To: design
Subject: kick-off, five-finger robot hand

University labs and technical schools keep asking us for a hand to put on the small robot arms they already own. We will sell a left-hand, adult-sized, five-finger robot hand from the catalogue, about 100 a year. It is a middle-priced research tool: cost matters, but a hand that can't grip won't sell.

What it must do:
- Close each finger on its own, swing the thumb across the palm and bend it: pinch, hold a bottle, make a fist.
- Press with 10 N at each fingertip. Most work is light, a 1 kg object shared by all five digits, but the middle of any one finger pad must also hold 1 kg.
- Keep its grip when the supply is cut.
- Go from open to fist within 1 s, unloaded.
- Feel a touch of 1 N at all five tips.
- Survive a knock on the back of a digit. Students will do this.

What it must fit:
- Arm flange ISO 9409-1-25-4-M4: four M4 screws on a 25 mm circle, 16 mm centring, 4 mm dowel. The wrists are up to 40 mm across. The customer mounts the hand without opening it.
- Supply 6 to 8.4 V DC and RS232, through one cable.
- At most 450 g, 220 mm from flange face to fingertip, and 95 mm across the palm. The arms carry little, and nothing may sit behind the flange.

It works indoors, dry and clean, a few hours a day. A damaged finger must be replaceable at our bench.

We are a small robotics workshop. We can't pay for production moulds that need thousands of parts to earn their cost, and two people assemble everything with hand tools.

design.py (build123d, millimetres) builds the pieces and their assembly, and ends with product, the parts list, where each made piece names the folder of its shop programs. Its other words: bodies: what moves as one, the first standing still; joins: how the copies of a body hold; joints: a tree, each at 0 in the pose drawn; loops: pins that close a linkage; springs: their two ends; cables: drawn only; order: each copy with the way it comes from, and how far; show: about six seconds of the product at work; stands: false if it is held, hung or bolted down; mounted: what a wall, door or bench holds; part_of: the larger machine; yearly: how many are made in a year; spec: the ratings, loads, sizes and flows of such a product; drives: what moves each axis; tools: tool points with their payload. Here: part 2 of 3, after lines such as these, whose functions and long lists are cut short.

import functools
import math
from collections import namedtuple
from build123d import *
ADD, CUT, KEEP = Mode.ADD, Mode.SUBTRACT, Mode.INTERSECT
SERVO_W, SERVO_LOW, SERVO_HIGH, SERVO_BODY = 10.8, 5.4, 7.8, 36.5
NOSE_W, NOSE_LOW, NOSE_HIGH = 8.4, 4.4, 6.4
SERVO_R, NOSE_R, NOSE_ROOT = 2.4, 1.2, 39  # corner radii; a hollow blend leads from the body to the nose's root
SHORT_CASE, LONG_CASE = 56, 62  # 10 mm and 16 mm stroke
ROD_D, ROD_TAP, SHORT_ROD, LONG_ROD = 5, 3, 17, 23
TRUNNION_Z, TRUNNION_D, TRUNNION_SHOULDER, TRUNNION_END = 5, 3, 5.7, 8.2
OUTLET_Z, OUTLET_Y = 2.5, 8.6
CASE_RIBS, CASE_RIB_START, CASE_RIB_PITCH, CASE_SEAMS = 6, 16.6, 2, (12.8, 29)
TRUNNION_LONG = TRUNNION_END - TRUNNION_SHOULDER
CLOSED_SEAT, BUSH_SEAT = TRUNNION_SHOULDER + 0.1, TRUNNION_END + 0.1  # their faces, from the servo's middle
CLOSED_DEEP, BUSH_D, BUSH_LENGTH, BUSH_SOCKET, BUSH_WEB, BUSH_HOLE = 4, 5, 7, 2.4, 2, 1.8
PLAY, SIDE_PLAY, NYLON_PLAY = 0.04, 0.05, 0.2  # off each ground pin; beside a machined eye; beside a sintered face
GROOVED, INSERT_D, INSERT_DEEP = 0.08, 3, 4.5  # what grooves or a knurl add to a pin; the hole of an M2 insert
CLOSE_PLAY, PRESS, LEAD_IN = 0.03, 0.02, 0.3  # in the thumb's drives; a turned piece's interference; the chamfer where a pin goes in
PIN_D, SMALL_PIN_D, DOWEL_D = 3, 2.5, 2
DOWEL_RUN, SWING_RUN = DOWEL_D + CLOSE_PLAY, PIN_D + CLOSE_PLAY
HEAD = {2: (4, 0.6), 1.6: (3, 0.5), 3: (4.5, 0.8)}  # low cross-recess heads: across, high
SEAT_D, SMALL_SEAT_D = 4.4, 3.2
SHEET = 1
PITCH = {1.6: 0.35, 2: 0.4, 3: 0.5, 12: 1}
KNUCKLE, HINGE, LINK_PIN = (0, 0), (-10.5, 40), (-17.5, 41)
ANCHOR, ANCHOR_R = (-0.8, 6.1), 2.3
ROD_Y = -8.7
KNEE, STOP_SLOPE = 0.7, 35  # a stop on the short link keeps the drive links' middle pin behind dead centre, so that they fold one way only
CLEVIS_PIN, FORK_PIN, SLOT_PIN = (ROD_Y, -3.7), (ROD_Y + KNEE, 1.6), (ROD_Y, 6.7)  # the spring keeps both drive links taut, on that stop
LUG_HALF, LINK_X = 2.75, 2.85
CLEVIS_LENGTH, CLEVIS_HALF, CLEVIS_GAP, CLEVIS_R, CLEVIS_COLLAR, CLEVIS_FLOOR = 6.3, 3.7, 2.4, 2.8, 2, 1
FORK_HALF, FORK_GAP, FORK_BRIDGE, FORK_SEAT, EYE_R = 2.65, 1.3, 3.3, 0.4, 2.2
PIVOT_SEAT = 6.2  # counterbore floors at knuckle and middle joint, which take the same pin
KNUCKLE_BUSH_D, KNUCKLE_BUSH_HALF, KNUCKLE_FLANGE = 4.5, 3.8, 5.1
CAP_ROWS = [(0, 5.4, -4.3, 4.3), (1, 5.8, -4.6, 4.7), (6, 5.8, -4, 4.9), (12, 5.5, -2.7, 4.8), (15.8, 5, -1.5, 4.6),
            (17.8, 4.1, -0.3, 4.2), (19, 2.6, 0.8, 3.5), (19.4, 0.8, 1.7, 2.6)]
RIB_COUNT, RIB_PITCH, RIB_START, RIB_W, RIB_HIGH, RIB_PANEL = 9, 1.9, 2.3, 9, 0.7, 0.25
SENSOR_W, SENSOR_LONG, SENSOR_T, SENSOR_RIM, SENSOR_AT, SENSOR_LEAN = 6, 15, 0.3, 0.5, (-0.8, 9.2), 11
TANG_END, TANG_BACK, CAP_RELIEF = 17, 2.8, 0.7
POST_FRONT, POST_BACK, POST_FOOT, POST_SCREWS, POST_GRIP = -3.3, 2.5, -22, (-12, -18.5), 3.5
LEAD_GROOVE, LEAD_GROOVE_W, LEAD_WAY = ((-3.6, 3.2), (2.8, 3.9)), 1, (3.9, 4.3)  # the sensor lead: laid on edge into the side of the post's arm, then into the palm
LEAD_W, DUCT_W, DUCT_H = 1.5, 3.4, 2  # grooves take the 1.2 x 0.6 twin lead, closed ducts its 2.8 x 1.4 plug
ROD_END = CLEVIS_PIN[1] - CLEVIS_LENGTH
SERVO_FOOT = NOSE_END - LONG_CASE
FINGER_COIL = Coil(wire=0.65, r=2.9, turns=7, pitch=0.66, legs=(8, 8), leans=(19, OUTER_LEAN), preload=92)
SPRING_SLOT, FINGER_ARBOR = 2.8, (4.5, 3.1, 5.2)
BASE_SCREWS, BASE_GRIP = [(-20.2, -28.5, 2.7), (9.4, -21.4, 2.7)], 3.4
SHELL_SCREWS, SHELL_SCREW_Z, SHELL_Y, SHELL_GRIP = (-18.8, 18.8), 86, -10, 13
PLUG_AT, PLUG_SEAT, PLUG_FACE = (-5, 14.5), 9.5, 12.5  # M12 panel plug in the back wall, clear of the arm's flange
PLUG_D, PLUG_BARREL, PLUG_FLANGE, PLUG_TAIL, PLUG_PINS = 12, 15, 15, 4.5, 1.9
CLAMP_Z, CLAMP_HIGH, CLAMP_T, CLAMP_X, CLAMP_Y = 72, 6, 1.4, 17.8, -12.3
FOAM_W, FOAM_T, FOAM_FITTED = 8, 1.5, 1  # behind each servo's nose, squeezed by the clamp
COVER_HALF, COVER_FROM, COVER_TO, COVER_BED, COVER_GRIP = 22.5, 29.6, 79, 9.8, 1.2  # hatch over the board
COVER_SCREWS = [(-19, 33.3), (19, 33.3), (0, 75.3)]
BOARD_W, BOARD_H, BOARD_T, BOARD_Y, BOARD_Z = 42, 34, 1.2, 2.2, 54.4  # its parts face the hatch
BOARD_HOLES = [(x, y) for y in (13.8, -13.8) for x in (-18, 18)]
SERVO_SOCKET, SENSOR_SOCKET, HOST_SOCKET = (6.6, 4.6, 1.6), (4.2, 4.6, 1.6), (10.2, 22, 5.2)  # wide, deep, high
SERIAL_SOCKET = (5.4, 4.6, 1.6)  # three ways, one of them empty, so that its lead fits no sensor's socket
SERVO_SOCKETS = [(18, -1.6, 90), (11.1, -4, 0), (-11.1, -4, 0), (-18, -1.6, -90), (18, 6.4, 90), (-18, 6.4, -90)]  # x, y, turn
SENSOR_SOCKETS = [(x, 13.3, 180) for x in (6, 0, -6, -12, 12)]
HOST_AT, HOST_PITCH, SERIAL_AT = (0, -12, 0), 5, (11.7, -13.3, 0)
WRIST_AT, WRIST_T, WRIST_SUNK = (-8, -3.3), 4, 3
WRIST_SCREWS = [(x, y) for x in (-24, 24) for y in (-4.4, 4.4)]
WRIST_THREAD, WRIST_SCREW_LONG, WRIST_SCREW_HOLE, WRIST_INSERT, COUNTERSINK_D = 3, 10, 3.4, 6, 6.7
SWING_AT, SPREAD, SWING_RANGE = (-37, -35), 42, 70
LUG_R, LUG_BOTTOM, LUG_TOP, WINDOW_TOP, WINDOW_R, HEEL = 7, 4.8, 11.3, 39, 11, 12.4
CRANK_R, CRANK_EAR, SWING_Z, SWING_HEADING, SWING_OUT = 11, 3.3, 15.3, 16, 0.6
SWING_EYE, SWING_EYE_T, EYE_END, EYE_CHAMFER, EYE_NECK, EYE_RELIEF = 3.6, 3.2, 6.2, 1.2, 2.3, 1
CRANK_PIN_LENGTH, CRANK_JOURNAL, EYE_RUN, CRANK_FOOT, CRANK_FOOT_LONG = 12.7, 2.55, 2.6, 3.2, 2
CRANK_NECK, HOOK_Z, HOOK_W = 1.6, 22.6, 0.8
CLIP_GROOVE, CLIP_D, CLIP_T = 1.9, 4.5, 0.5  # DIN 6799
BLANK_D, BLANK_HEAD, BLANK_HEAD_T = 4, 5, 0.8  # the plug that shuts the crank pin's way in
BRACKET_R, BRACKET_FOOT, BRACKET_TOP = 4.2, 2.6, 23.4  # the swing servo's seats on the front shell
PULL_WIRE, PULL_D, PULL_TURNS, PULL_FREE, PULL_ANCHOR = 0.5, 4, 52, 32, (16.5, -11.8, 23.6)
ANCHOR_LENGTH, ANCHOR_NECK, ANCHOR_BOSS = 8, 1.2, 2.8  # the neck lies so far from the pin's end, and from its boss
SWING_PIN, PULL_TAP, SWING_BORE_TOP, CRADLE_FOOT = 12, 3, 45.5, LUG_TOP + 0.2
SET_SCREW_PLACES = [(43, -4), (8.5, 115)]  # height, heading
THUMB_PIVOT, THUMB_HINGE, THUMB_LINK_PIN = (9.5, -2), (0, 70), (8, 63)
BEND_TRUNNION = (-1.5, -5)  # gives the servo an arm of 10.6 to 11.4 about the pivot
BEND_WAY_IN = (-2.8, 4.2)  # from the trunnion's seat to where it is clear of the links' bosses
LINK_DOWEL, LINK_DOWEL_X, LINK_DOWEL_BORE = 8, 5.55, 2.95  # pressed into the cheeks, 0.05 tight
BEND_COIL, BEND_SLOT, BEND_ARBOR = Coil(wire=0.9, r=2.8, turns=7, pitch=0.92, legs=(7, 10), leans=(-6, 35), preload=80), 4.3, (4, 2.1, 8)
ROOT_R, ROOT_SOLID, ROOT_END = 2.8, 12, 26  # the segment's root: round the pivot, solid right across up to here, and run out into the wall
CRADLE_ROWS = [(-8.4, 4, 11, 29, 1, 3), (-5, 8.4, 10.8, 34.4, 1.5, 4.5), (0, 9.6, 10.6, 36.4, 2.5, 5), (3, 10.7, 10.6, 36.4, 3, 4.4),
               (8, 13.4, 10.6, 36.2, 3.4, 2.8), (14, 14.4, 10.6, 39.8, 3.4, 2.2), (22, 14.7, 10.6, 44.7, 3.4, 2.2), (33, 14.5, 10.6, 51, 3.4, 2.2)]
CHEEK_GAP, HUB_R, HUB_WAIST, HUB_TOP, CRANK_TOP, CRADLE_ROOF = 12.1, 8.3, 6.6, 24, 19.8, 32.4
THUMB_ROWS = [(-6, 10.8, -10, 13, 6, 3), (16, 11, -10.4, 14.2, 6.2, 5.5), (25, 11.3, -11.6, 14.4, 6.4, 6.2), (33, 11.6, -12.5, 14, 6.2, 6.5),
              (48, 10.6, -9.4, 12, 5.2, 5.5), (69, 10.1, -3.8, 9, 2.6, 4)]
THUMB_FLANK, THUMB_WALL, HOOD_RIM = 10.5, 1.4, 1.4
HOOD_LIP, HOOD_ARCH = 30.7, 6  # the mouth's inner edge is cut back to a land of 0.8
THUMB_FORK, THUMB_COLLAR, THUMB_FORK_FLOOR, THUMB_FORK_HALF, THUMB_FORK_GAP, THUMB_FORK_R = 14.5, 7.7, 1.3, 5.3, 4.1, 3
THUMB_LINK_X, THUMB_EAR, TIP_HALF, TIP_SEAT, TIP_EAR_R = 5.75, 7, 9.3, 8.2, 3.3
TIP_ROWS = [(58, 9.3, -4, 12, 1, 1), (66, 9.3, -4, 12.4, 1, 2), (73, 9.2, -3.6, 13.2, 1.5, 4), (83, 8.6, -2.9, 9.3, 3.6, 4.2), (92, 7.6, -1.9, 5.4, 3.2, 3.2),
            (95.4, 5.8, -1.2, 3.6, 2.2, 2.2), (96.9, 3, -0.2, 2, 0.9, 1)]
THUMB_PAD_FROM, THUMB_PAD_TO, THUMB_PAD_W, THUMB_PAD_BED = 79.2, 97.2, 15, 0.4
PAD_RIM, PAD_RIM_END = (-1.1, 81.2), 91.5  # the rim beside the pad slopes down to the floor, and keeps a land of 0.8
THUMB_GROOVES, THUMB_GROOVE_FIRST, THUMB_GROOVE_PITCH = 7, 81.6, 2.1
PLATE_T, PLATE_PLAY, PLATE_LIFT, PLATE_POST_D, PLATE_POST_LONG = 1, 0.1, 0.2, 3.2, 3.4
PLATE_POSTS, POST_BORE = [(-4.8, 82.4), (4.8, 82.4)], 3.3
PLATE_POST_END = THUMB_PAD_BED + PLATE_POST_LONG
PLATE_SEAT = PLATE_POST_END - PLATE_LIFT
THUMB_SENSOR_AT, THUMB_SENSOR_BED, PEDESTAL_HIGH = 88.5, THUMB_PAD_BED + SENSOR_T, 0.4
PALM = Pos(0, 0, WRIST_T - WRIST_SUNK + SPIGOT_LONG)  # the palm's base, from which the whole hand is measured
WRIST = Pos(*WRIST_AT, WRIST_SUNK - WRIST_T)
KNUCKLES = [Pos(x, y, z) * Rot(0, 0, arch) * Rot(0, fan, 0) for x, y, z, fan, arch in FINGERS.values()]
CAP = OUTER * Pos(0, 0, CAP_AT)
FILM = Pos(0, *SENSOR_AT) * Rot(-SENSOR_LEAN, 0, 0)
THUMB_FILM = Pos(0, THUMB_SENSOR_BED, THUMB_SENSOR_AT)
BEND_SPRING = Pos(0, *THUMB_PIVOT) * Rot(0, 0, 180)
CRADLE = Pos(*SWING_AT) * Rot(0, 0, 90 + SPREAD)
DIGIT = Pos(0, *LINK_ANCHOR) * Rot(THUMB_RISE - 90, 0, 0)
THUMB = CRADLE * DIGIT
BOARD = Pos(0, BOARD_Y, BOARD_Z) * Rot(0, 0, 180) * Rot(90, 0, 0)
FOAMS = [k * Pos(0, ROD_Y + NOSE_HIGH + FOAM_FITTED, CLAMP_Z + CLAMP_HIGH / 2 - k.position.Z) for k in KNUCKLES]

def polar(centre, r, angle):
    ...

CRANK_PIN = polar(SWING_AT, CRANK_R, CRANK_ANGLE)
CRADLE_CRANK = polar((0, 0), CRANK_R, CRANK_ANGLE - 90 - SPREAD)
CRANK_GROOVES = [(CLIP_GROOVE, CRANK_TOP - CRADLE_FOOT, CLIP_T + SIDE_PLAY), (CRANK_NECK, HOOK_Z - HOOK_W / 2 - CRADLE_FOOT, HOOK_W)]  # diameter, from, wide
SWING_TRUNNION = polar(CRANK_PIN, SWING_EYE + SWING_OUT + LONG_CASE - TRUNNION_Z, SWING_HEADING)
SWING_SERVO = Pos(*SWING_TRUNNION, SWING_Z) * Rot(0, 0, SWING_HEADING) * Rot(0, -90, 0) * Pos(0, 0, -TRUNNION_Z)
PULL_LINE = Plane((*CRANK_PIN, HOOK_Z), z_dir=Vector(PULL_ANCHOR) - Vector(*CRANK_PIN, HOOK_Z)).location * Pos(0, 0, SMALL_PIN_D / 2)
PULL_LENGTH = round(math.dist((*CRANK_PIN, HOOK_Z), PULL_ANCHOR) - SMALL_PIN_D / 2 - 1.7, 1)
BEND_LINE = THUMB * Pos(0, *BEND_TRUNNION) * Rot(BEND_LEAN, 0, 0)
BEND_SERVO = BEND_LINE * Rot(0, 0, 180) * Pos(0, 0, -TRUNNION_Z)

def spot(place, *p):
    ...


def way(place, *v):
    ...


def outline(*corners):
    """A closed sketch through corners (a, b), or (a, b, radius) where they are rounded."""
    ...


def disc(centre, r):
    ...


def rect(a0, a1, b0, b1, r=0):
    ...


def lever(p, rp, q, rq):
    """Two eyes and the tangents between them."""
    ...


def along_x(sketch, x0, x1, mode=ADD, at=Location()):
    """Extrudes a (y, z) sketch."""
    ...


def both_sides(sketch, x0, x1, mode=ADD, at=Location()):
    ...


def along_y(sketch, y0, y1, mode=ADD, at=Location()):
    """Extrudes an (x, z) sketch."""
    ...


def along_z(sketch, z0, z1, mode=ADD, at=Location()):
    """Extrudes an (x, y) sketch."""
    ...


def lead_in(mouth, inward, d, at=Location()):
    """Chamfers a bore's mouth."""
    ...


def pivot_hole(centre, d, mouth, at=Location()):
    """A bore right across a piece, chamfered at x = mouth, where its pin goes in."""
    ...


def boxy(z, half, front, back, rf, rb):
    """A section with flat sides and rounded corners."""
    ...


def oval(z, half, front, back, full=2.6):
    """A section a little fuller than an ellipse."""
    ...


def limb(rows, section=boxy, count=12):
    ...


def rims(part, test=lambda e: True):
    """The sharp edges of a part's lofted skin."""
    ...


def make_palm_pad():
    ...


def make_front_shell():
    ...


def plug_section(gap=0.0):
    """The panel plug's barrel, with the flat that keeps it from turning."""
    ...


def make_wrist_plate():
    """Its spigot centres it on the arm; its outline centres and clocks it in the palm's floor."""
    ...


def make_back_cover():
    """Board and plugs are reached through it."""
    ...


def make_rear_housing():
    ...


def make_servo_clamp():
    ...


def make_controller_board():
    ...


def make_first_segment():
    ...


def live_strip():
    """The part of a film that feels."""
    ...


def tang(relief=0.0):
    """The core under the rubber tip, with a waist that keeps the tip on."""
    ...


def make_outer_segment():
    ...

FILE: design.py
@functools.cache
def cap_skin():
    body = limb(CAP_ROWS, oval, 24)
    with BuildPart() as ribs:
        for k in range(RIB_COUNT):
            z, half = RIB_START + k * RIB_PITCH, RIB_W / 2 - 0.25 * max(k - 5, 0)
            along_y(rect(-half, half, z - 0.6, z + 0.6, 0.3), -7, 1)
        add(Pos(0, -RIB_HIGH, 0) * body, mode=KEEP)
    with BuildPart() as panel:  # the ribs stand on a low, round-cornered field
        along_y(outline((-RIB_W / 2 - 0.3, 1.1, 1.2), (RIB_W / 2 + 0.3, 1.1, 1.2), (RIB_W / 2 + 0.1, 13), (3.2, 17.3), (-3.2, 17.3), (-RIB_W / 2 - 0.1, 13)), -7, 1)
        add(Pos(0, -RIB_PANEL, 0) * body, mode=KEEP)
    with BuildPart() as skin:
        add(body)
        add(panel.part)
        add(ribs.part)
    return skin.part


@functools.cache
def cap_room():
    """Clear of the tang's front and end, but for the presser that lies on the film."""
    with BuildPart() as room:
        add(tang(CAP_RELIEF))
        along_y(live_strip(), -CAP_RELIEF, -SENSOR_T, CUT, FILM)
    return room.part


def make_finger_tip():
    with BuildPart() as tip:
        add(cap_skin())
        add(cap_room(), mode=CUT)
    return tip.part


def post_profile():
    """Carries the knuckle pin and the coupling links' anchor."""
    with BuildSketch() as profile:
        add(lever(KNUCKLE, -POST_FRONT, ANCHOR, ANCHOR_R))
        add(rect(POST_FRONT, POST_BACK, POST_FOOT, 0))
        fillet(profile.vertices().sort_by_distance((POST_BACK, -1.7, 0))[0], 2.1)
    return profile.face()


def make_knuckle_post():
    with BuildPart() as post:
        along_x(post_profile(), -LUG_HALF, LUG_HALF)
        pivot_hole(KNUCKLE, KNUCKLE_BUSH_D, LUG_HALF)
        pivot_hole(ANCHOR, SMALL_PIN_D, LUG_HALF)
        for z in POST_SCREWS:
            along_y(disc((0, z), 1), POST_FRONT, POST_BACK, CUT)  # M2
        along_x(lever(LEAD_GROOVE[0], LEAD_GROOVE_W / 2, LEAD_GROOVE[1], LEAD_GROOVE_W / 2), LUG_HALF - LEAD_W, LUG_HALF, CUT)
    return post.part


def make_knuckle_bush():
    """Wider than the post, against the finger's tilt."""
    with BuildPart() as bush:
        Cylinder((KNUCKLE_BUSH_D + PRESS) / 2, 2 * KNUCKLE_BUSH_HALF)
        chamfer(bush.edges().sort_by(Axis.Z)[0], LEAD_IN)
        along_z(disc((0, 0), KNUCKLE_FLANGE / 2), LUG_HALF, KNUCKLE_BUSH_HALF)
        Cylinder(PIN_D / 2, 2 * KNUCKLE_BUSH_HALF, mode=CUT)
        lead_in((0, 0, KNUCKLE_BUSH_HALF), (0, 0, -1), PIN_D)
    return bush.part


def clevis(length, collar, floor, half, gap, r, pin, seat=0.0):
    """A fork that an M3 screw holds to a servo's rod."""
    with BuildPart() as fork:
        along_x(rect(-r, r, collar, length), -half, half)
        along_x(disc((0, length), r), -half, half)
        along_z(disc((0, 0), ROD_D / 2), 0, collar)
        along_y(rect(-gap, gap, collar + floor, 20), -5, 5, CUT)
        along_z(disc((0, 0), 1.55), 0, length, CUT)
        if seat:
            both_sides(disc((0, length), SMALL_SEAT_D / 2), half - seat, 9, CUT)
        pivot_hole((0, length), pin, half - seat)
    return fork.part


def make_clevis():
    return clevis(CLEVIS_LENGTH, CLEVIS_COLLAR, CLEVIS_FLOOR, CLEVIS_HALF, CLEVIS_GAP, CLEVIS_R, SMALL_PIN_D, HEAD[1.6][1])


def fold_stop():
    """Corners of the short link's stop, from the eye's front round to its back. Its top meets the forked link's bridge."""
    foot, back, top = polar(FORK_PIN, EYE_R, 90 + STOP_SLOPE), polar(FORK_PIN, EYE_R, 0), FORK_PIN[1] + FORK_BRIDGE
    return [foot, polar(foot, (top - foot[1]) / math.sin(math.radians(STOP_SLOPE)), STOP_SLOPE), (back[0], top), back]


def make_short_link():
    """Both eyes are chamfered where they enter their forks."""
    half, lean = FORK_GAP - SIDE_PLAY, math.degrees(math.atan2(KNEE, FORK_PIN[1] - CLEVIS_PIN[1]))
    shank = [polar(pin, side * EYE_R, -lean) for pin, side in ((CLEVIS_PIN, -1), (CLEVIS_PIN, 1), (FORK_PIN, 1), (FORK_PIN, -1))]
    with BuildPart() as link:
        along_x(disc(CLEVIS_PIN, EYE_R), SIDE_PLAY - CLEVIS_GAP, CLEVIS_GAP - SIDE_PLAY)
        along_x(disc(FORK_PIN, EYE_R), -half, half)
        along_x(outline(*fold_stop()), -half, half)
        chamfer(link.edges().filter_by(Axis.X, reverse=True), LEAD_IN)
        along_x(outline(*shank), -half, half)
        pivot_hole(CLEVIS_PIN, SMALL_PIN_D, CLEVIS_GAP - SIDE_PLAY)
        pivot_hole(FORK_PIN, SMALL_PIN_D, half)
    return link.part


def make_forked_link():
    with BuildPart() as link:
        along_x(lever(FORK_PIN, EYE_R, SLOT_PIN, EYE_R), -FORK_HALF, FORK_HALF)
        along_y(rect(-FORK_GAP, FORK_GAP, -3, FORK_PIN[1] + FORK_BRIDGE), -12, 0, CUT)
        both_sides(disc(FORK_PIN, SMALL_SEAT_D / 2), FORK_HALF - FORK_SEAT, 3, CUT)
        along_x(disc(FORK_PIN, SMALL_PIN_D / 2), -3, 3, CUT)  # the head's seat leads the pin in
        pivot_hole(SLOT_PIN, DOWEL_D, FORK_HALF)
    return link.part


def coupling_profile():
    """The shank leaves the upper eye at its back."""
    neck = (-15.9, 39.3)
    with BuildSketch() as profile:
        add(lever(ANCHOR, 1.4, neck, 1.4))
        add(disc(ANCHOR, EYE_R))
        add(disc(LINK_PIN, 2.7))
    return profile.face()


def make_coupling_link():
    with BuildPart() as link:
        along_x(coupling_profile(), 0, SHEET)
        along_x(disc(ANCHOR, SMALL_PIN_D / 2), 0, SHEET, CUT)
        along_x(disc(LINK_PIN, PIN_D / 2), 0, SHEET, CUT)
    return link.part


def coil_outside(coil):
    return coil.r + coil.wire / 2


def coil_half(coil):
    return coil.pitch * (coil.turns + (coil.leans[1] - coil.leans[0]) / 360) / 2


def leg_tip(coil, end, at=Location()):
    side = 1 if end else -1
    return spot(at * Rot(coil.leans[end], 0, 0), side * coil_half(coil), coil.r, side * coil.legs[end])


def torsion_spring(coil):
    half, wire = coil_half(coil), coil.wire / 2
    with BuildPart() as spring:
        along_x(disc((0, 0), coil.r + wire), -half - wire, half + wire)
        along_x(disc((0, 0), coil.r - wire), -half - wire, half + wire, CUT)
        along_z(disc((-half, coil.r), wire - 0.005), -coil.legs[0], 0, at=Rot(coil.leans[0], 0, 0))
        along_z(disc((half, coil.r), wire - 0.005), 0, coil.legs[1], at=Rot(coil.leans[1], 0, 0))
    return spring.part


def make_spring():
    """Opens the finger; its legs press the backs of both segments."""
    return torsion_spring(FINGER_COIL)


# ---------------------------------------------------------------- thumb

def make_thumb_cradle():
    side = outline((-12, 9), (18.2, 9), (20.9, 17, 20), (30.8, 46.6, 4.5), (22, 47.6), (-12, 50))
    with BuildPart() as relief:  # the flanks step down to a round hub that turns in the palm's window
        along_x(outline((-0.8, 5), (-0.8, 20.6), (-5.6, 29, 7), (-3, 36), (-14, 36), (-14, 5)), -15, 15)
        along_z(disc((0, 0), HUB_R - 0.7), 0, 40, CUT)
    rod_low, rod_high = (SWING_Z + s * (ROD_D / 2 + NYLON_PLAY) for s in (-1, 1))
    with BuildPart() as crank_slot:
        along_z(outline((-12, -3), (-3, -0.4), (5, 0), (14, -1), (14, -16), (-12, -16)), rod_low, rod_high + 0.8)
        along_z(disc((0.5, -0.9), 5.2), 0, 30, CUT)
    with BuildPart() as spring_way:
        along_z(outline((0, 0), (-11, -11), (14, -11), (14, -3)), rod_high, HOOK_Z + PULL_D / 2 + 0.7)
        along_z(disc((0, 0), HUB_WAIST), 0, 30, CUT)
    with BuildPart() as seats:  # for the links' dowels and the servo's trunnions
        both_sides(lever((0, 0), 3, BEND_TRUNNION, BRACKET_R), THUMB_LINK_X + SHEET + NYLON_PLAY, CHEEK_GAP + 0.4, at=DIGIT)
        along_x(lever(BEND_TRUNNION, 2.5, (-2.5, -11), 3), -CHEEK_GAP, -CLOSED_SEAT, at=DIGIT)
        along_z(outline((-10, 2.8), (10, 2.8), (14, 11), (14, 20), (-14, 20), (-14, 11)), 0, 40, KEEP)
    with BuildPart() as cradle:
        add(Plane((0, 0, 0), (-1, 0, 0), (0, 1, 0)) * limb(CRADLE_ROWS, count=16))
        along_x(side, -15, 15, KEEP)
        fillet(rims(cradle.part, lambda e: e.bounding_box().min.Y > 15), 1.6)
        add(relief.part, mode=CUT)
        along_z(rect(-15, 15, -15, 4.5), 5, rod_low, CUT)
        along_z(disc((0, 0), HUB_R), CRADLE_FOOT, HUB_TOP)
        both_sides(rect(-15, 5, 5, 13.6, 0.5), HUB_R + 1, 15, CUT)  # the notch in each cheek's lower edge
        post = [(0, WINDOW_TOP - 0.2), (2.8, WINDOW_TOP - 0.2), (2.8, 37, 3), (4.6, 34.4), (4.6, 33), (0, 33)]  # its foot flares into the roof
        revolve(Plane.XZ * outline(*post), Axis.Z)
        along_z(disc((0, 0), LUG_R + 1.6), 5, CRADLE_FOOT, CUT)
        add(crank_slot.part, mode=CUT)
        add(spring_way.part, mode=CUT)
        along_z(lever((0, 0), HUB_R - 0.3, CRADLE_CRANK, CRANK_EAR), CRADLE_FOOT, rod_low)  # the crank's two arms
        along_z(lever((2, -0.9), 6, CRADLE_CRANK, CRANK_EAR), rod_high, CRANK_TOP)
        along_z(rect(2, HUB_R - 0.1, CRADLE_CRANK[1] + CRANK_EAR + 1.2, 1, 1), CRADLE_FOOT, CRANK_TOP)  # and the web that ties them to the far cheek
        along_z(disc(CRADLE_CRANK, CRANK_EAR), CRADLE_FOOT, CRANK_TOP)
        along_z(disc(CRADLE_CRANK, CRANK_EAR + 0.6), SWING_Z - SWING_EYE_T / 2 - NYLON_PLAY, SWING_Z + SWING_EYE_T / 2 + NYLON_PLAY, CUT)
        along_z(outline((-CHEEK_GAP, 40), (-CHEEK_GAP, 7.5, 3), (-6.5, 3.2, 2), (6.5, 3.2, 2), (CHEEK_GAP, 7.5, 3), (CHEEK_GAP, 40)), 18, 60, CUT)
        along_z(rect(-THUMB_FLANK - NYLON_PLAY, THUMB_FLANK + NYLON_PLAY, 11.4, 40, 1.5), 5, 19, CUT)
        along_x(rect(5.5, 12, 12.9, 19), -CLOSED_SEAT, CLOSED_SEAT, CUT)  # beside the servo the cheeks stand on solid roots
        add(seats.part)
        along_x(outline((-2.8, 17.9), (4, 16.1), (6.4, 12.9), (8, 12.9), (8, 35.4), (3.5, 35.4), (2.5, CRADLE_ROOF), (-2.8, CRADLE_ROOF)), -CLOSED_SEAT, CLOSED_SEAT, CUT)  # the servo's rear swings here
        along_x(outline((0, 18.6), (-3, 18.9), (-9, 21.6), (-9, CRADLE_ROOF), (0, CRADLE_ROOF)), -3.8, BUSH_SEAT - 1, CUT)  # the leads run free from the swing axis into the palm
        way_in = DIGIT * Pos(0, *BEND_TRUNNION)
        along_x(outline((SERVO_LOW + 0.4, -5.4), (SERVO_LOW + 0.6, 12), (-11, 12), (-11, -1), (-SERVO_HIGH - 0.4, -5.2)), 0, BUSH_SEAT, CUT, way_in)
        for a, b in (((0, 0), BEND_WAY_IN), (BEND_WAY_IN, (BEND_WAY_IN[0], 12))):
            along_x(lever(a, 1.6, b, 1.6), 0, BUSH_SEAT + TRUNNION_LONG + 0.1, CUT, way_in)
        along_x(disc((0, 0), BUSH_D / 2), 0, 15, CUT, way_in)
        along_x(disc((0, 0), TRUNNION_D / 2), -CLOSED_SEAT - CLOSED_DEEP, 0, CUT, way_in)
        lead_in((-CLOSED_SEAT, 0, 0), (-1, 0, 0), TRUNNION_D, way_in)
        along_x(disc((0, 0), LINK_DOWEL_BORE / 2), -15, 15, CUT, DIGIT)
        both_sides(disc((0, 0), PIN_D / 2 + 0.15), LINK_DOWEL_X + LINK_DOWEL, 15, CUT, DIGIT)  # leads the dowel in, and its floor stops the punch
        along_x(disc(THUMB_PIVOT, DOWEL_D / 2), -15, 15, CUT, DIGIT)
        ramp = DIGIT * BEND_SPRING * Rot(BEND_COIL.leans[0], 0, 0) * Pos(-coil_half(BEND_COIL), 0, 0)
        along_x(rect(-2, coil_outside(BEND_COIL), -BEND_COIL.legs[0] - 2, 0), -1, 1, CUT, ramp)  # the spring's leg bears under the floor
        along_z(disc((0, 0), SWING_RUN / 2), 5, 45, CUT)
        lead_in((0, 0, CRADLE_FOOT), (0, 0, 1), SWING_RUN)
        lead_in((0, 0, CRADLE_ROOF), (0, 0, 1), SWING_RUN)
        along_z(disc(CRADLE_CRANK, SMALL_PIN_D / 2), 5, CRANK_TOP, CUT)
        along_z(disc(CRADLE_CRANK, CRANK_FOOT / 2), 5, SWING_Z, CUT)
    return cradle.part

def make_thumb_segment():
    front, foot = (v - ROOT_R for v in THUMB_PIVOT)
    mouth = THUMB_FLANK - THUMB_WALL - 0.2
    side = outline((front, foot, ROOT_R), (12, foot, ROOT_R), (17, 8), (17, 56), (7.6, 59.6), (3.6, 66.6, 3.4), (-2.6, 66.6), (-6, 68), (-16, 60), (-16, 31.5),
                   (2.6, 9.4, 1.5), (front, 9, 3.4))
    with BuildPart() as room:
        add(limb([(z, min(half, THUMB_FLANK) - THUMB_WALL, top + THUMB_WALL - 0.1, bottom - THUMB_WALL, rt - 1.6, rb - 2) for z, half, top, bottom, rt, rb in THUMB_ROWS], count=20))
        along_x(outline((front, -8), (front, ROOT_SOLID, 10), (14, ROOT_END), (14, -8)), -12, 12, CUT)
        along_z(rect(-NOSE_W / 2 - 0.3, NOSE_W / 2 + 0.3, -NOSE_HIGH - 0.7, 0, 1.5), 45, 53.8)  # the servo's nose comes up to here
        along_y(rect(-THUMB_EAR, THUMB_EAR, 43, 75, 3.5), 5, 20)  # the links swing through the floor
        both_sides(outline((-9, 52), (2.4, 58), (2.4, 75), (-9, 75)), THUMB_FORK_HALF + 0.15, 12, CUT)
    with BuildPart() as spring_room:  # its sloping roof bears the spring's leg
        along_x(rect(-8, coil_outside(BEND_COIL), -7, 17), -BEND_SLOT, BEND_SLOT)
        along_x(disc((0, 0), coil_outside(BEND_COIL) + 1), -BEND_SLOT, BEND_SLOT)
        fillet(spring_room.edges().filter_by(Axis.X, reverse=True), 1)
    with BuildPart() as flanks:  # flat between the cheeks, and blended into the hood
        both_sides(outline((-14, 21), (-5.4, 39, 30), (0, 47.5, 30), (20, 66), (20, -12), (-14, -12)), THUMB_FLANK, THUMB_FLANK + 6)
        fillet([e for e in flanks.edges() if abs(e.center().X) < THUMB_FLANK + 1], 3)
    with BuildPart() as segment:
        add(limb(THUMB_ROWS, count=20))
        along_x(outline((-16, 37.4), (0, 11.4, 5), (0, -8), (-16, -8)), -13, 13, CUT)  # the hood's mouth, which passes the fairing
        fillet(rims(segment.part, lambda e: e.center().Y < -1 and 0 < e.center().Z < 40), HOOD_RIM)
        along_x(side, -12, 12, KEEP)
        add(flanks.part, mode=CUT)
        add(room.part, mode=CUT)
        along_y(rect(-mouth, mouth, 10, HOOD_LIP, HOOD_ARCH), -16, -4, CUT)
        along_x(lever(THUMB_HINGE, THUMB_FORK_R + 0.3, (0, 60), THUMB_FORK_R + 0.3), -THUMB_FORK_HALF - 0.15, THUMB_FORK_HALF + 0.15, CUT)
        along_y(rect(-THUMB_FORK_HALF, THUMB_FORK_HALF, 66.4, 72, 0.8), -8, 0, CUT)  # the notch between the hood's two horns
        both_sides(lever(THUMB_HINGE, THUMB_FORK_R, (0, 63), 2.3), THUMB_FORK_HALF + 0.15, THUMB_EAR)
        both_sides(lever(THUMB_HINGE, TIP_EAR_R + 0.3, THUMB_LINK_PIN, TIP_EAR_R + 0.3), THUMB_EAR, TIP_HALF + 0.25, CUT)
        both_sides(disc(THUMB_LINK_PIN, TIP_EAR_R + 0.1), THUMB_EAR, 12, CUT)
        add(BEND_SPRING * Rot(BEND_COIL.leans[1], 0, 0) * spring_room.part, mode=CUT)
        pivot_hole(THUMB_HINGE, PIN_D, THUMB_EAR)
        pivot_hole(THUMB_PIVOT, DOWEL_RUN, -THUMB_FLANK)
    return segment.part


def thumb_pad_outline(gap=0.0):
    half = THUMB_PAD_W / 2 + gap
    return outline((-half, THUMB_PAD_FROM - gap, 2), (half, THUMB_PAD_FROM - gap, 2), (half - 0.9, THUMB_PAD_TO + gap, 4.5 + gap), (0.9 - half, THUMB_PAD_TO + gap, 4.5 + gap))


def make_thumb_tip():
    floor, tail = THUMB_SENSOR_BED + PEDESTAL_HIGH, THUMB_SENSOR_AT - SENSOR_LONG / 2 + SENSOR_RIM
    with BuildPart() as tip:
        add(limb(TIP_ROWS, count=20))
        along_x(outline((-2.9, 71), THUMB_HINGE, THUMB_LINK_PIN, (10.6, 63), (11.6, 66), (13.6, 72.5), (16, 99), (-5, 99), (-5, 80), (-1.7, 75, 4)), -10, 10, KEEP)
        along_x(lever(THUMB_HINGE, TIP_EAR_R, THUMB_LINK_PIN, TIP_EAR_R), -TIP_HALF + 0.1, TIP_HALF - 0.1)
        scoop = outline((-6, 55), (5, 55), (5, 65), (4.4, 73.9, 3), (-0.9, 74.6, 5), (-4, 79), (-6, 79))
        along_x(scoop, -THUMB_EAR - NYLON_PLAY, THUMB_EAR + NYLON_PLAY, CUT)
        both_sides(outline((2, 55), (15, 55), (12.6, 67.4, 3), (2, 67.4)), THUMB_LINK_X - NYLON_PLAY, THUMB_LINK_X + SHEET + NYLON_PLAY, CUT)
        along_y(thumb_pad_outline(NYLON_PLAY), -6, floor, CUT)
        along_x(outline((-4, THUMB_PAD_FROM), (*PAD_RIM, 2), (floor, PAD_RIM_END), (floor, 99), (-4, 99)), -10, 10, CUT)
        along_y(live_strip(), 0, PEDESTAL_HIGH, at=THUMB_FILM)  # the film's pedestal
        along_x(outline((0, tail), (2.4, tail), (4.5, 71), (2, 73), (0.3, THUMB_PAD_FROM - 0.5)), -DUCT_W / 2, DUCT_W / 2, CUT)
        along_y([disc(p, POST_BORE / 2) for p in PLATE_POSTS], 0, 14, CUT)
        along_y([disc(p, SEAT_D / 2) for p in PLATE_POSTS], PLATE_SEAT, 14, CUT)
        for x, z in PLATE_POSTS:
            lead_in((x, floor, z), (0, 1, 0), POST_BORE)
        for centre in (THUMB_HINGE, THUMB_LINK_PIN):
            both_sides(disc(centre, SEAT_D / 2), TIP_SEAT, 10, CUT)
            pivot_hole(centre, PIN_D, TIP_SEAT)
    return tip.part


def make_thumb_pad():
    """It runs over the thumb's end, so that a pinch meets rubber."""
    with BuildPart() as grooves:
        for k in range(THUMB_GROOVES):
            z = THUMB_GROOVE_FIRST + k * THUMB_GROOVE_PITCH
            along_y(rect(-8, 8, z - 0.35, z + 0.35), -6, -1)
        add(Pos(0, -0.2, 0.5) * limb(TIP_ROWS, count=20), mode=CUT)
    with BuildPart() as pad:
        along_y(thumb_pad_outline(), -6, THUMB_PAD_BED)
        add(Pos(0, -0.2 - RIB_HIGH, 0.5) * limb(TIP_ROWS, count=20), mode=KEEP)
        add(grooves.part, mode=CUT)
        along_y(pad_plate_outline(PLATE_PLAY), THUMB_PAD_BED - PLATE_T, THUMB_PAD_BED, CUT)
    return pad.part


def pad_plate_outline(gap=0.0):
    root, end = THUMB_PAD_FROM + 1 - gap, THUMB_PAD_TO - 1.6 + gap
    right = [(6.5 + gap, root, 1), (6.5 + gap, 85, 10), (4.6 + gap, end, 3.5)]
    return outline(*right, *[(-x, z, r) for x, z, r in right[::-1]])


def make_pad_plate():
    """Carries the whole pad, and bears on nothing but the film."""
    with BuildPart() as plate:
        along_y(pad_plate_outline(), THUMB_PAD_BED - PLATE_T, THUMB_PAD_BED)
        along_y([disc(p, PLATE_POST_D / 2) for p in PLATE_POSTS], THUMB_PAD_BED, PLATE_POST_END)
        along_y([disc(p, 1) for p in PLATE_POSTS], THUMB_PAD_BED - PLATE_T, PLATE_POST_END, CUT)  # M2
    return plate.part


def make_thumb_fork():
    return clevis(THUMB_FORK, THUMB_COLLAR, THUMB_FORK_FLOOR, THUMB_FORK_HALF, THUMB_FORK_GAP, THUMB_FORK_R, PIN_D)


def thumb_link_profile():
    """Ties the tip's lower pin to a dowel in the cradle's cheek."""
    with BuildSketch() as profile:
        add(lever((0, 0), 1.75, THUMB_LINK_PIN, 1.75))
        add(disc((0, 0), 2.5))
        add(disc(THUMB_LINK_PIN, 2.8))
    return profile.face()


def make_thumb_link():
    with BuildPart() as link:
        along_x(thumb_link_profile(), 0, SHEET)
        along_x(disc((0, 0), SWING_RUN / 2), 0, SHEET, CUT)
        along_x(disc(THUMB_LINK_PIN, PIN_D / 2), 0, SHEET, CUT)
    return link.part


def make_swing_eye():
    """Screwed into the swing servo's rod; the crank pin sets it upright before its thread locker cures."""
    with BuildPart() as eye:
        along_z(disc((0, 0), ROD_D / 2), 0, EYE_END)
        chamfer(eye.edges().sort_by(Axis.Z)[-1], EYE_CHAMFER)
        along_z(disc((0, 0), EYE_NECK / 2), -EYE_RELIEF, 0)
        along_z(disc((0, 0), 1.5), -ROD_TAP, -EYE_RELIEF)
        chamfer(eye.edges().sort_by(Axis.Z)[0], LEAD_IN)
        both_sides(rect(-4, 4, -1, 20), SWING_EYE_T / 2, 4, CUT)
        pivot_hole((0, SWING_EYE), EYE_RUN, -SWING_EYE_T / 2)
        lead_in((SWING_EYE_T / 2, 0, SWING_EYE), (-1, 0, 0), EYE_RUN)
    return eye.part


def make_trunnion_bush():
    with BuildPart() as bush:
        along_z(disc((0, 0), (BUSH_D - CLOSE_PLAY) / 2), 0, BUSH_LENGTH)
        chamfer(bush.edges().sort_by(Axis.Z)[0], LEAD_IN)
        along_z(disc((0, 0), TRUNNION_D / 2), 0, BUSH_SOCKET, CUT)
        lead_in((0, 0, 0), (0, 0, 1), TRUNNION_D)
        along_z(disc((0, 0), BUSH_HOLE / 2), 0, BUSH_LENGTH, CUT)
        along_z(disc((0, 0), SMALL_SEAT_D / 2), BUSH_SOCKET + BUSH_WEB, BUSH_LENGTH, CUT)
    return bush.part


def make_bend_spring():
    return torsion_spring(BEND_COIL)


def make_swing_spring():
    with BuildPart() as spring:
        along_z(disc((0, 0), PULL_D / 2), 0, PULL_LENGTH)
        along_z(disc((0, 0), PULL_D / 2 - PULL_WIRE), 0, PULL_LENGTH, CUT)
    return spring.part


def hexagon(flats):
    return outline(*[polar((0, 0), flats / math.sqrt(3), 60 * k) for k in range(6)])


def make_crank_pin():
    """Its knurled foot is pressed into the crank's lower arm and its journal into the upper; above lie an E-clip and the swing spring's hook."""
    with BuildPart() as pin:
        along_z(disc((0, 0), (CRANK_FOOT + GROOVED) / 2), 0, CRANK_FOOT_LONG)
        chamfer(pin.edges().sort_by(Axis.Z)[-1], LEAD_IN / 2)
        along_z(disc((0, 0), CRANK_JOURNAL / 2), 0, CRANK_PIN_LENGTH)
        chamfer(pin.edges().sort_by(Axis.Z)[-1], 2 * LEAD_IN)
        for d, z, wide in CRANK_GROOVES:
            along_z(disc((0, 0), CRANK_FOOT), z, z + wide, CUT)
            along_z(disc((0, 0), d / 2), z, z + wide)
    return pin.part


# ---------------------------------------------------------------- pivot pins, drilled through and tapped for their end screws

PINS = {"Knuckle pin": (PIN_D, 2 * PIVOT_SEAT, 2), "Link pin": (PIN_D, 2 * (LINK_X + SHEET + SIDE_PLAY), 2),
        "Clevis pin": (SMALL_PIN_D, 2 * (CLEVIS_HALF - HEAD[1.6][1]), 1.6), "Fork pin": (SMALL_PIN_D, 2 * (FORK_HALF - FORK_SEAT), 1.6),
        "Anchor pin": (SMALL_PIN_D, 2 * (LINK_X + SHEET + SIDE_PLAY), 1.6), "Thumb pin": (PIN_D, 2 * TIP_SEAT, 2)}  # bore, length, thread
PIN_CHAMFER, PIN_TAP = 0.2, 4  # the lead-in takes so much off the thin wall; short pins are tapped right through


def pin_threads(length):
    half = length / 2
    return [(half, -half)] if half <= PIN_TAP else [(half, half - PIN_TAP), (-half, PIN_TAP - half)]


def pivot_pin(name):
    d, length, thread = PINS[name]
    with BuildPart() as pin:
        r, half = (d - PLAY) / 2, length / 2
        end = [(0, half), (r - PIN_CHAMFER, half), (r, half - LEAD_IN)]
        revolve(Plane.XZ * outline(*end, *[(x, -z) for x, z in end[::-1]]), Axis.Z)
        Cylinder((thread - PITCH[thread]) / 2, length, mode=CUT)
        for mouth, end in pin_threads(length):
            along_z(disc((0, 0), thread / 2), *sorted((mouth, end)), CUT)
    return pin.part


def make_knuckle_pin():
    return pivot_pin("Knuckle pin")


def make_link_pin():
    return pivot_pin("Link pin")


def make_clevis_pin():
    return pivot_pin("Clevis pin")


def make_fork_pin():
    return pivot_pin("Fork pin")


def make_anchor_pin():
    return pivot_pin("Anchor pin")


def make_thumb_pin():
    return pivot_pin("Thumb pin")


# ---------------------------------------------------------------- bought pieces

def servo_case(length, rod, trunnions):
    """Coreless motor, planetary reducer, lead screw, position strip and driver board in one ribbed case."""
    body = lambda less=0.0: rect(less - SERVO_W / 2, SERVO_W / 2 - less, less - SERVO_LOW, SERVO_HIGH - less, SERVO_R - less)
    wide, slim = (SERVO_W / 2, -SERVO_LOW, SERVO_HIGH, SERVO_R, SERVO_R), (NOSE_W / 2, -NOSE_LOW, NOSE_HIGH, NOSE_R, NOSE_R)
    hollow = [(a + 3 * b) / 4 for a, b in zip(wide, slim)]
    with BuildPart() as case:
        along_z(body(), 0, SERVO_BODY)
        for k in range(CASE_RIBS):
            z = CASE_RIB_START + k * CASE_RIB_PITCH
            along_z(rect(-9, 9, -9, 9), z, z + 0.7, CUT)
        for z in CASE_SEAMS:
            along_z(rect(-9, 9, -9, 9), z, z + 0.2, CUT)
        along_z(body(0.4), 1, SERVO_BODY - 1)
        add(Solid.make_loft([boxy(SERVO_BODY, *wide), boxy((SERVO_BODY + NOSE_ROOT) / 2, *hollow), boxy(NOSE_ROOT, *slim)]))
        along_z(rect(-NOSE_W / 2, NOSE_W / 2, -NOSE_LOW, NOSE_HIGH, NOSE_R), NOSE_ROOT, length)
        along_y(disc((0, OUTLET_Z), 2), SERVO_HIGH - 1, OUTLET_Y)
        along_z(disc((0, 0), ROD_D / 2 + 0.03), length + 0.5 - rod, length, CUT)
        if trunnions:
            along_x(disc((0, TRUNNION_Z), 1.9), -TRUNNION_SHOULDER, TRUNNION_SHOULDER)
            along_x(disc((0, TRUNNION_Z), (TRUNNION_D - 0.03) / 2), -TRUNNION_END, TRUNNION_END)
            both_sides(disc((0, TRUNNION_Z), 0.8), TRUNNION_END - 2.5, TRUNNION_END, CUT)
    return case.part


def servo_rod(length):
    with BuildPart() as rod:
        along_z(disc((0, 0), ROD_D / 2), -length, 0)
        along_z(disc((0, 0), 1.5), -ROD_TAP - 0.6, 0, CUT)
    return rod.part


def low_screw(d, length):
    """A screw with a low, flat cross-recess head."""
    across, high = HEAD[d]
    with BuildPart() as screw:
        along_z(disc((0, 0), across / 2), 0, high)
        chamfer(screw.edges().sort_by(Axis.Z)[-1], 0.12)
        along_z(disc((0, 0), d / 2), -length, 0)
        recess = outline((-0.3 * across, high), (0.3 * across, high), (0.3, high - 0.8), (-0.3, high - 0.8))
        along_x(recess, -0.22, 0.22, CUT, Rot(0, 0, 45))
        along_y(recess, -0.22, 0.22, CUT, Rot(0, 0, 45))
    return screw.part


def socket_screw(d, length, head=0.0):
    with BuildPart() as screw:
        along_z(disc((0, 0), d / 2), -length, 0)
        if head:
            along_z(disc((0, 0), head / 2), 0, d)
        top = d if head else 0
        along_z(hexagon(0.9 if d == 2 else 1.5), top - 0.9, top, CUT)
    return screw.part


def countersunk_screw(d, length):
    with BuildPart() as screw:
        head = COUNTERSINK_D / 2
        revolve(Plane.XZ * outline((0, 0), (head, 0), (d / 2, d / 2 - head), (d / 2, -length), (0, -length)), Axis.Z)
        along_z(hexagon(2), -1.1, 0, CUT)
    return screw.part


def insert(d, length):
    with BuildPart() as bush:
        along_z(disc((0, 0), d / 2 + 0.5), -length, 0)
        along_z(disc((0, 0), d / 2), -length, 0, CUT)
    return bush.part


def dowel(d, length, grip=None):
    with BuildPart() as pin:
        along_z(disc((0, 0), d / 2), 0, length)
        chamfer(pin.edges().filter_by(GeomType.CIRCLE), d / 10)
        if grip:
            along_z(disc((0, 0), (d + GROOVED) / 2), *grip)
    return pin.part


def foam_pad():
    with BuildPart() as pad:
        along_y(rect(-FOAM_W / 2, FOAM_W / 2, -CLAMP_HIGH / 2, CLAMP_HIGH / 2), -FOAM_T, 0)
    return pad.part


def sleeve(d, bore, length):
    with BuildPart() as tube:
        Cylinder(d / 2, length)
        Cylinder(bore / 2, length, mode=CUT)
    return tube.part


def pull_dowel(length):
    """An M2 screw in its foot carries it in and draws it out."""
    with BuildPart() as pin:
        add(dowel(PIN_D, length))
        along_z(disc((0, 0), 1), 0, PULL_TAP, CUT)
    return pin.part


def spring_anchor():
    with BuildPart() as pin:
        add(dowel(DOWEL_D, ANCHOR_LENGTH, (0.3, 3.8)))
        neck = ANCHOR_LENGTH - ANCHOR_NECK
        along_z(disc((0, 0), DOWEL_D), neck - HOOK_W / 2, neck + HOOK_W / 2, CUT)
        along_z(disc((0, 0), DOWEL_D / 4), neck - HOOK_W / 2, neck + HOOK_W / 2)
    return pin.part


def e_clip():
    """Open toward -y."""
    with BuildPart() as clip:
        along_z(disc((0, 0), CLIP_D / 2), 0, CLIP_T)
        along_z([disc((0, 0), CLIP_GROOVE / 2), rect(-0.4 * CLIP_GROOVE, 0.4 * CLIP_GROOVE, -CLIP_D, 0)], 0, CLIP_T, CUT)
    return clip.part


def blanking_plug():
    with BuildPart() as plug:
        add(dowel(BLANK_D, LUG_TOP - LUG_BOTTOM, (1, 5)))
        along_z(disc((0, 0), BLANK_HEAD / 2), -BLANK_HEAD_T, 0)
    return plug.part


def film_sensor():
    with BuildPart() as film:
        along_y(rect(-SENSOR_W / 2, SENSOR_W / 2, -SENSOR_LONG / 2, SENSOR_LONG / 2, 2), -SENSOR_T, 0)
    return film.part


def board_socket(w, deep, high):
    """A keyed header with its lead's plug in it; the lead leaves toward -y."""
    with BuildPart() as socket:
        along_z(rect(-w / 2, w / 2, 0.6 - deep / 2, deep / 2), 0, high)
        along_z(rect(0.7 - w / 2, w / 2 - 0.7, -deep / 2, 0), 0.2, high)
    return socket.part


def panel_plug():
    """Goes in from inside; its nut and the cable's coupling are outside."""
    with BuildPart() as plug:
        along_z(disc((0, 0), PLUG_FLANGE / 2), -2.5, 0)
        along_z(disc((0, 0), 4.5), -PLUG_TAIL, 0)
        along_z(plug_section(), 0, PLUG_BARREL)
        along_z(disc((0, 0), 4.6), PLUG_BARREL - 9, PLUG_BARREL, CUT)
        along_z([disc((a * PLUG_PINS, b * PLUG_PINS), 0.75) for a in (-1, 1) for b in (-1, 1)], PLUG_BARREL - 9, PLUG_BARREL - 2)
    return plug.part


def panel_nut():
    with BuildPart() as nut:
        along_z(outline(*[polar((0, 0), 8.1, 60 * k + 20) for k in range(6)]), 0, 2.4)
        along_z(disc((0, 0), PLUG_D / 2), 0, 2.4, CUT)
    return nut.part


# ---------------------------------------------------------------- places

TO_RIGHT, TO_LEFT, TO_FRONT, TO_BACK = Rot(0, 90, 0), Rot(0, -90, 0), Rot(90, 0, 0), Rot(-90, 0, 0)
SET_SCREWS = [Pos(*SWING_AT, z) * Rot(0, 0, heading) * TO_RIGHT for z, heading in SET_SCREW_PLACES]
SWING_ROD = SWING_SERVO * Pos(0, 0, LONG_CASE + SWING_OUT)
BEND_ROD = BEND_LINE * Pos(0, 0, math.dist(BEND_TRUNNION, THUMB_HINGE) - THUMB_FORK)
BUSHES = [place * Pos(0, 0, TRUNNION_END - BUSH_SOCKET) for place in (BEND_LINE * TO_RIGHT, Pos(*SWING_TRUNNION, SWING_Z) * Rot(180, 0, 0))]
PLUG = Pos(PLUG_AT[0], PLUG_SEAT, PLUG_AT[1]) * TO_BACK
SPACER = (5, 3.1, 1.5)


def on_axis(frame, centre, x=0.0):
    return frame * Pos(x, *centre) * TO_RIGHT


def pin_ends(frames, centre, pin):
    half = PINS[pin][1] / 2
    return [f * Pos(x, *centre) * turn for f in frames for x, turn in ((half, TO_RIGHT), (-half, TO_LEFT))]


def on_board(x, y, turn):
    return BOARD * Pos(x, y, BOARD_T) * Rot(0, 0, turn)


def copies(piece, places):
    return [PALM * place * piece for place in places]


if __name__ == "__main__":
    pivot_screw, small_screw, insert_m2 = low_screw(2, 3), low_screw(1.6, 2), insert(2, 3)
    assembly = Compound(children=[
        PALM * make_rear_housing(),  # Rear housing-1
        PALM * make_front_shell(),  # Front shell-1
        PALM * make_back_cover(),  # Back cover-1
        *copies(foam_pad(), FOAMS),  # Foam pad
        PALM * make_palm_pad(),  # Palm pad-1
        PALM * Pos(0, 0, CLAMP_Z) * make_servo_clamp(),  # Servo clamp-1
        PALM * BOARD * make_controller_board(),  # Controller board-1
        *copies(board_socket(*SERVO_SOCKET), [on_board(*p) for p in SERVO_SOCKETS]),  # Servo socket
        *copies(board_socket(*SENSOR_SOCKET), [on_board(*p) for p in SENSOR_SOCKETS]),  # Sensor socket
        PALM * on_board(*SERIAL_AT) * board_socket(*SERIAL_SOCKET),  # Serial socket-1
        PALM * on_board(*HOST_AT) * board_socket(*HOST_SOCKET),  # Host socket-1
        PALM * PLUG * panel_plug(),  # Wrist connector-1
        PALM * PLUG * Pos(0, 0, PLUG_FACE - PLUG_SEAT) * panel_nut(),  # Connector nut-1
        *copies(make_knuckle_post(), KNUCKLES),  # Knuckle post
        *copies(make_knuckle_bush(), [on_axis(k, KNUCKLE) for k in KNUCKLES]),  # Knuckle bush
        *copies(make_first_segment(), KNUCKLES),  # First segment
        *copies(make_outer_segment(), KNUCKLES),  # Outer segment
        *copies(make_finger_tip(), [k * CAP for k in KNUCKLES]),  # Finger tip
        *copies(make_coupling_link(), [k * Pos(x, 0, 0) for k in KNUCKLES for x in (LINK_X, -LINK_X - SHEET)]),  # Coupling link
        *copies(make_spring(), [k * Pos(0, *HINGE) for k in KNUCKLES]),  # Torsion spring
        *copies(sleeve(*FINGER_ARBOR), [on_axis(k, HINGE) for k in KNUCKLES]),  # Spring arbor
        *copies(make_forked_link(), KNUCKLES),  # Forked link
        *copies(make_short_link(), KNUCKLES),  # Short link
        *copies(make_clevis(), [k * Pos(0, ROD_Y, ROD_END) for k in KNUCKLES]),  # Clevis
        *copies(servo_case(LONG_CASE, LONG_ROD, False), [k * Pos(0, ROD_Y, SERVO_FOOT) for k in KNUCKLES]),  # Finger servo
        *copies(servo_rod(LONG_ROD), [k * Pos(0, ROD_Y, ROD_END) for k in KNUCKLES]),  # Finger servo rod
        *copies(make_knuckle_pin(), [on_axis(k, centre) for centre in (KNUCKLE, HINGE) for k in KNUCKLES]),  # Knuckle pin
        *copies(make_link_pin(), [on_axis(k, LINK_PIN) for k in KNUCKLES]),  # Link pin
        *copies(make_clevis_pin(), [on_axis(k, CLEVIS_PIN) for k in KNUCKLES]),  # Clevis pin
        *copies(make_fork_pin(), [on_axis(k, FORK_PIN) for k in KNUCKLES]),  # Fork pin
        *copies(dowel(DOWEL_D, 14, (4.7, 9.3)), [on_axis(k, SLOT_PIN, -7) for k in KNUCKLES]),  # Slot pin
        *copies(make_anchor_pin(), [on_axis(k, ANCHOR) for k in KNUCKLES]),  # Anchor pin
        *copies(pivot_screw, pin_ends(KNUCKLES, KNUCKLE, "Knuckle pin")),  # Pivot screw
        *copies(pivot_screw, pin_ends(KNUCKLES, HINGE, "Knuckle pin")),  # Pivot screw
        *copies(pivot_screw, pin_ends(KNUCKLES, LINK_PIN, "Link pin")),  # Pivot screw
        *copies(small_screw, pin_ends(KNUCKLES, CLEVIS_PIN, "Clevis pin")),  # Link screw
        *copies(small_screw, pin_ends(KNUCKLES, FORK_PIN, "Fork pin")),  # Link screw
        *copies(small_screw, pin_ends(KNUCKLES, ANCHOR, "Anchor pin")),  # Link screw
        *copies(low_screw(2, 8), [k * Pos(0, POST_BACK + POST_GRIP, z) * TO_BACK for k in KNUCKLES for z in POST_SCREWS]),  # Post screw
        PALM * CRADLE * make_thumb_cradle(),  # Thumb cradle-1
        PALM * THUMB * make_thumb_segment(),  # Thumb segment-1
        PALM * THUMB * make_thumb_tip(),  # Thumb tip-1
        PALM * THUMB * make_thumb_pad(),  # Thumb pad-1
        PALM * THUMB * make_pad_plate(),  # Pad plate-1
        *copies(pivot_screw, [THUMB * Pos(x, PLATE_POST_END, z) * TO_BACK for x, z in PLATE_POSTS]),  # Pad screw
        PALM * BEND_ROD * make_thumb_fork(),  # Thumb fork-1
        PALM * SWING_ROD * make_swing_eye(),  # Swing eye-1
        *copies(make_thumb_link(), [THUMB * Pos(x, 0, 0) for x in (THUMB_LINK_X, -THUMB_LINK_X - SHEET)]),  # Thumb link
        PALM * BEND_SERVO * servo_case(SHORT_CASE, SHORT_ROD, True),  # Thumb servo-1
        PALM * BEND_ROD * servo_rod(SHORT_ROD),  # Thumb servo rod-1
        PALM * SWING_SERVO * servo_case(LONG_CASE, LONG_ROD, True),  # Swing servo-1
        PALM * SWING_ROD * servo_rod(LONG_ROD),  # Swing servo rod-1
        *copies(make_thumb_pin(), [on_axis(THUMB, c) for c in (THUMB_HINGE, THUMB_LINK_PIN)]),  # Thumb pin
        *copies(pivot_screw, pin_ends([THUMB], THUMB_HINGE, "Thumb pin") + pin_ends([THUMB], THUMB_LINK_PIN, "Thumb pin")),  # Pivot screw
        PALM * on_axis(THUMB, THUMB_PIVOT, -14) * dowel(DOWEL_D, 28, (0.4, 3.2)),  # Bend pin-1
        PALM * THUMB * BEND_SPRING * make_bend_spring(),  # Bend spring-1
        PALM * on_axis(THUMB, THUMB_PIVOT) * sleeve(*BEND_ARBOR),  # Bend arbor-1
        PALM * PULL_LINE * make_swing_spring(),  # Swing spring-1
        PALM * Pos(*PULL_ANCHOR) * TO_BACK * Pos(0, 0, ANCHOR_NECK - ANCHOR_LENGTH) * spring_anchor(),  # Spring anchor-1
        *copies(make_trunnion_bush(), BUSHES),  # Trunnion bush
        *copies(socket_screw(1.6, 4, 3), [place * Pos(0, 0, BUSH_SOCKET + BUSH_WEB) for place in BUSHES]),  # Trunnion screw
        *copies(pull_dowel(LINK_DOWEL), [THUMB * turn * Pos(0, 0, -LINK_DOWEL_X - LINK_DOWEL) for turn in (TO_LEFT, TO_RIGHT)]),  # Link dowel
        PALM * on_axis(THUMB, (0, 0), BUSH_SEAT - SPACER[2] / 2) * sleeve(*SPACER),  # Link spacer-1
        *copies(pull_dowel(SWING_PIN), [Pos(*SWING_AT, z) for z in (SWING_BORE_TOP - SWING_PIN, LUG_BOTTOM)]),  # Swing pin
        PALM * Pos(*CRANK_PIN, CRADLE_FOOT) * make_crank_pin(),  # Crank pin-1
        PALM * Pos(*CRANK_PIN, CRANK_TOP) * e_clip(),  # Crank clip-1
        PALM * Pos(*CRANK_PIN, LUG_BOTTOM) * blanking_plug(),  # Blanking plug-1
        *copies(socket_screw(2, 4), [place * Pos(0, 0, PIN_D / 2 + 4) for place in SET_SCREWS]),  # Set screw
        *copies(low_screw(3, 6), [k * Pos(0, ROD_Y, ROD_END + CLEVIS_COLLAR + CLEVIS_FLOOR) for k in KNUCKLES]),  # Rod screw
        PALM * BEND_ROD * Pos(0, 0, THUMB_COLLAR + THUMB_FORK_FLOOR) * low_screw(3, 12),  # Fork screw-1
        *copies(film_sensor(), [k * CAP * FILM for k in KNUCKLES] + [THUMB * THUMB_FILM]),  # Pressure sensor
        *copies(insert_m2, [Pos(x, CLAMP_Y, CLAMP_Z + CLAMP_HIGH / 2) * TO_FRONT for x in (-CLAMP_X, CLAMP_X)]),  # Insert
        *copies(insert_m2, [BOARD * Pos(*p) for p in BOARD_HOLES]),  # Insert

        *copies(insert_m2, [Pos(x, SHELL_Y, SHELL_SCREW_Z) * TO_BACK for x in SHELL_SCREWS] + [place * Pos(0, 0, 5.4) for place in SET_SCREWS]),  # Insert
        *copies(insert_m2, [Pos(x, COVER_BED, z) * TO_BACK for x, z in COVER_SCREWS]),  # Insert
        *copies(low_screw(2, 4), [Pos(x, CLAMP_Y - CLAMP_T, CLAMP_Z + CLAMP_HIGH / 2) * TO_FRONT for x in (-CLAMP_X, CLAMP_X)] + [on_board(*p, 0) for p in BOARD_HOLES]),  # Inner screw
        *copies(low_screw(2, 4), [Pos(x, COVER_BED + COVER_GRIP, z) * TO_BACK for x, z in COVER_SCREWS]),  # Inner screw
        *copies(low_screw(2, 16), [Pos(x, SHELL_Y + SHELL_GRIP, SHELL_SCREW_Z) * TO_BACK for x in SHELL_SCREWS]),  # Shell screw
        *copies(insert(1.6, 3), [Pos(x, y + BASE_GRIP, z) * TO_FRONT for x, y, z in BASE_SCREWS]),  # Base insert
        *copies(low_screw(1.6, 6), [Pos(*p) * TO_FRONT for p in BASE_SCREWS]),  # Base screw
        *copies(insert(WRIST_THREAD, WRIST_INSERT), [WRIST * Pos(*p, WRIST_T) * Rot(180, 0, 0) for p in WRIST_SCREWS]),  # Wrist insert
        PALM * WRIST * make_wrist_plate(),  # Wrist plate-1
        *copies(countersunk_screw(WRIST_THREAD, WRIST_SCREW_LONG), [WRIST * Pos(*p) * Rot(180, 0, 0) for p in WRIST_SCREWS]),  # Wrist screw
    ])


# ---------------------------------------------------------------- how it moves, is wired and goes together

def put(*names, frame=Location(), come=(0, 0, 1), travel=25):
    return {"put": list(names), "from": way(frame, *come), "travel": travel}


def pinned(pin, screw, first, frame):
    """One end screw is driven while a collet holds the pin. It stops the pin going in, and a driver holds it against the other screw."""
    return [{"group": f"headed {pin}", "steps": [{"put": [pin]}, put(f"{screw}-{first}", frame=frame, come=(1, 0, 0))]},
            put(f"@headed {pin}", frame=frame, come=(1, 0, 0)), put(f"{screw}-{first + 1}", frame=frame, come=(-1, 0, 0))]


def numbered(name, *numbers):
    return [f"{name}-{n}" for n in numbers]


def hinge(name, on, moves, frame, centre, **more):
    return {"name": name, "type": "hinge", "on": on, "moves": moves, "at": spot(PALM * frame, 0, *centre), "axis": way(frame, 1, 0, 0), **more}


def stroke(name, on, moves, frame, travel):
    return {"name": name, "type": "slide", "on": on, "moves": moves, "at": spot(PALM * frame, 0, 0, 0), "axis": way(frame, 0, 0, 1), "range": travel}


def loop(a, b, frame, centre):
    return {"between": [a, b], "at": spot(PALM * frame, 0, *centre), "axis": way(frame, 1, 0, 0)}


def via(body, frame, point, heading):
    return [body, spot(PALM * frame, *point), way(frame, *heading)]


def laid(*points):
    """Fixed points of a lead in the palm: place, then heading."""
    return [["palm", spot(PALM, *p[:3]), p[3:]] for p in points]


def into(socket, place, high):
    return via("palm", on_board(*place), (0, -socket[1] / 2, high), (0, 1, 0))


bodies, joins, joints, loops, drives, springs, tools, finger_steps, sensor_leads = {"palm": []}, [], [], [], [], [], [], [], []
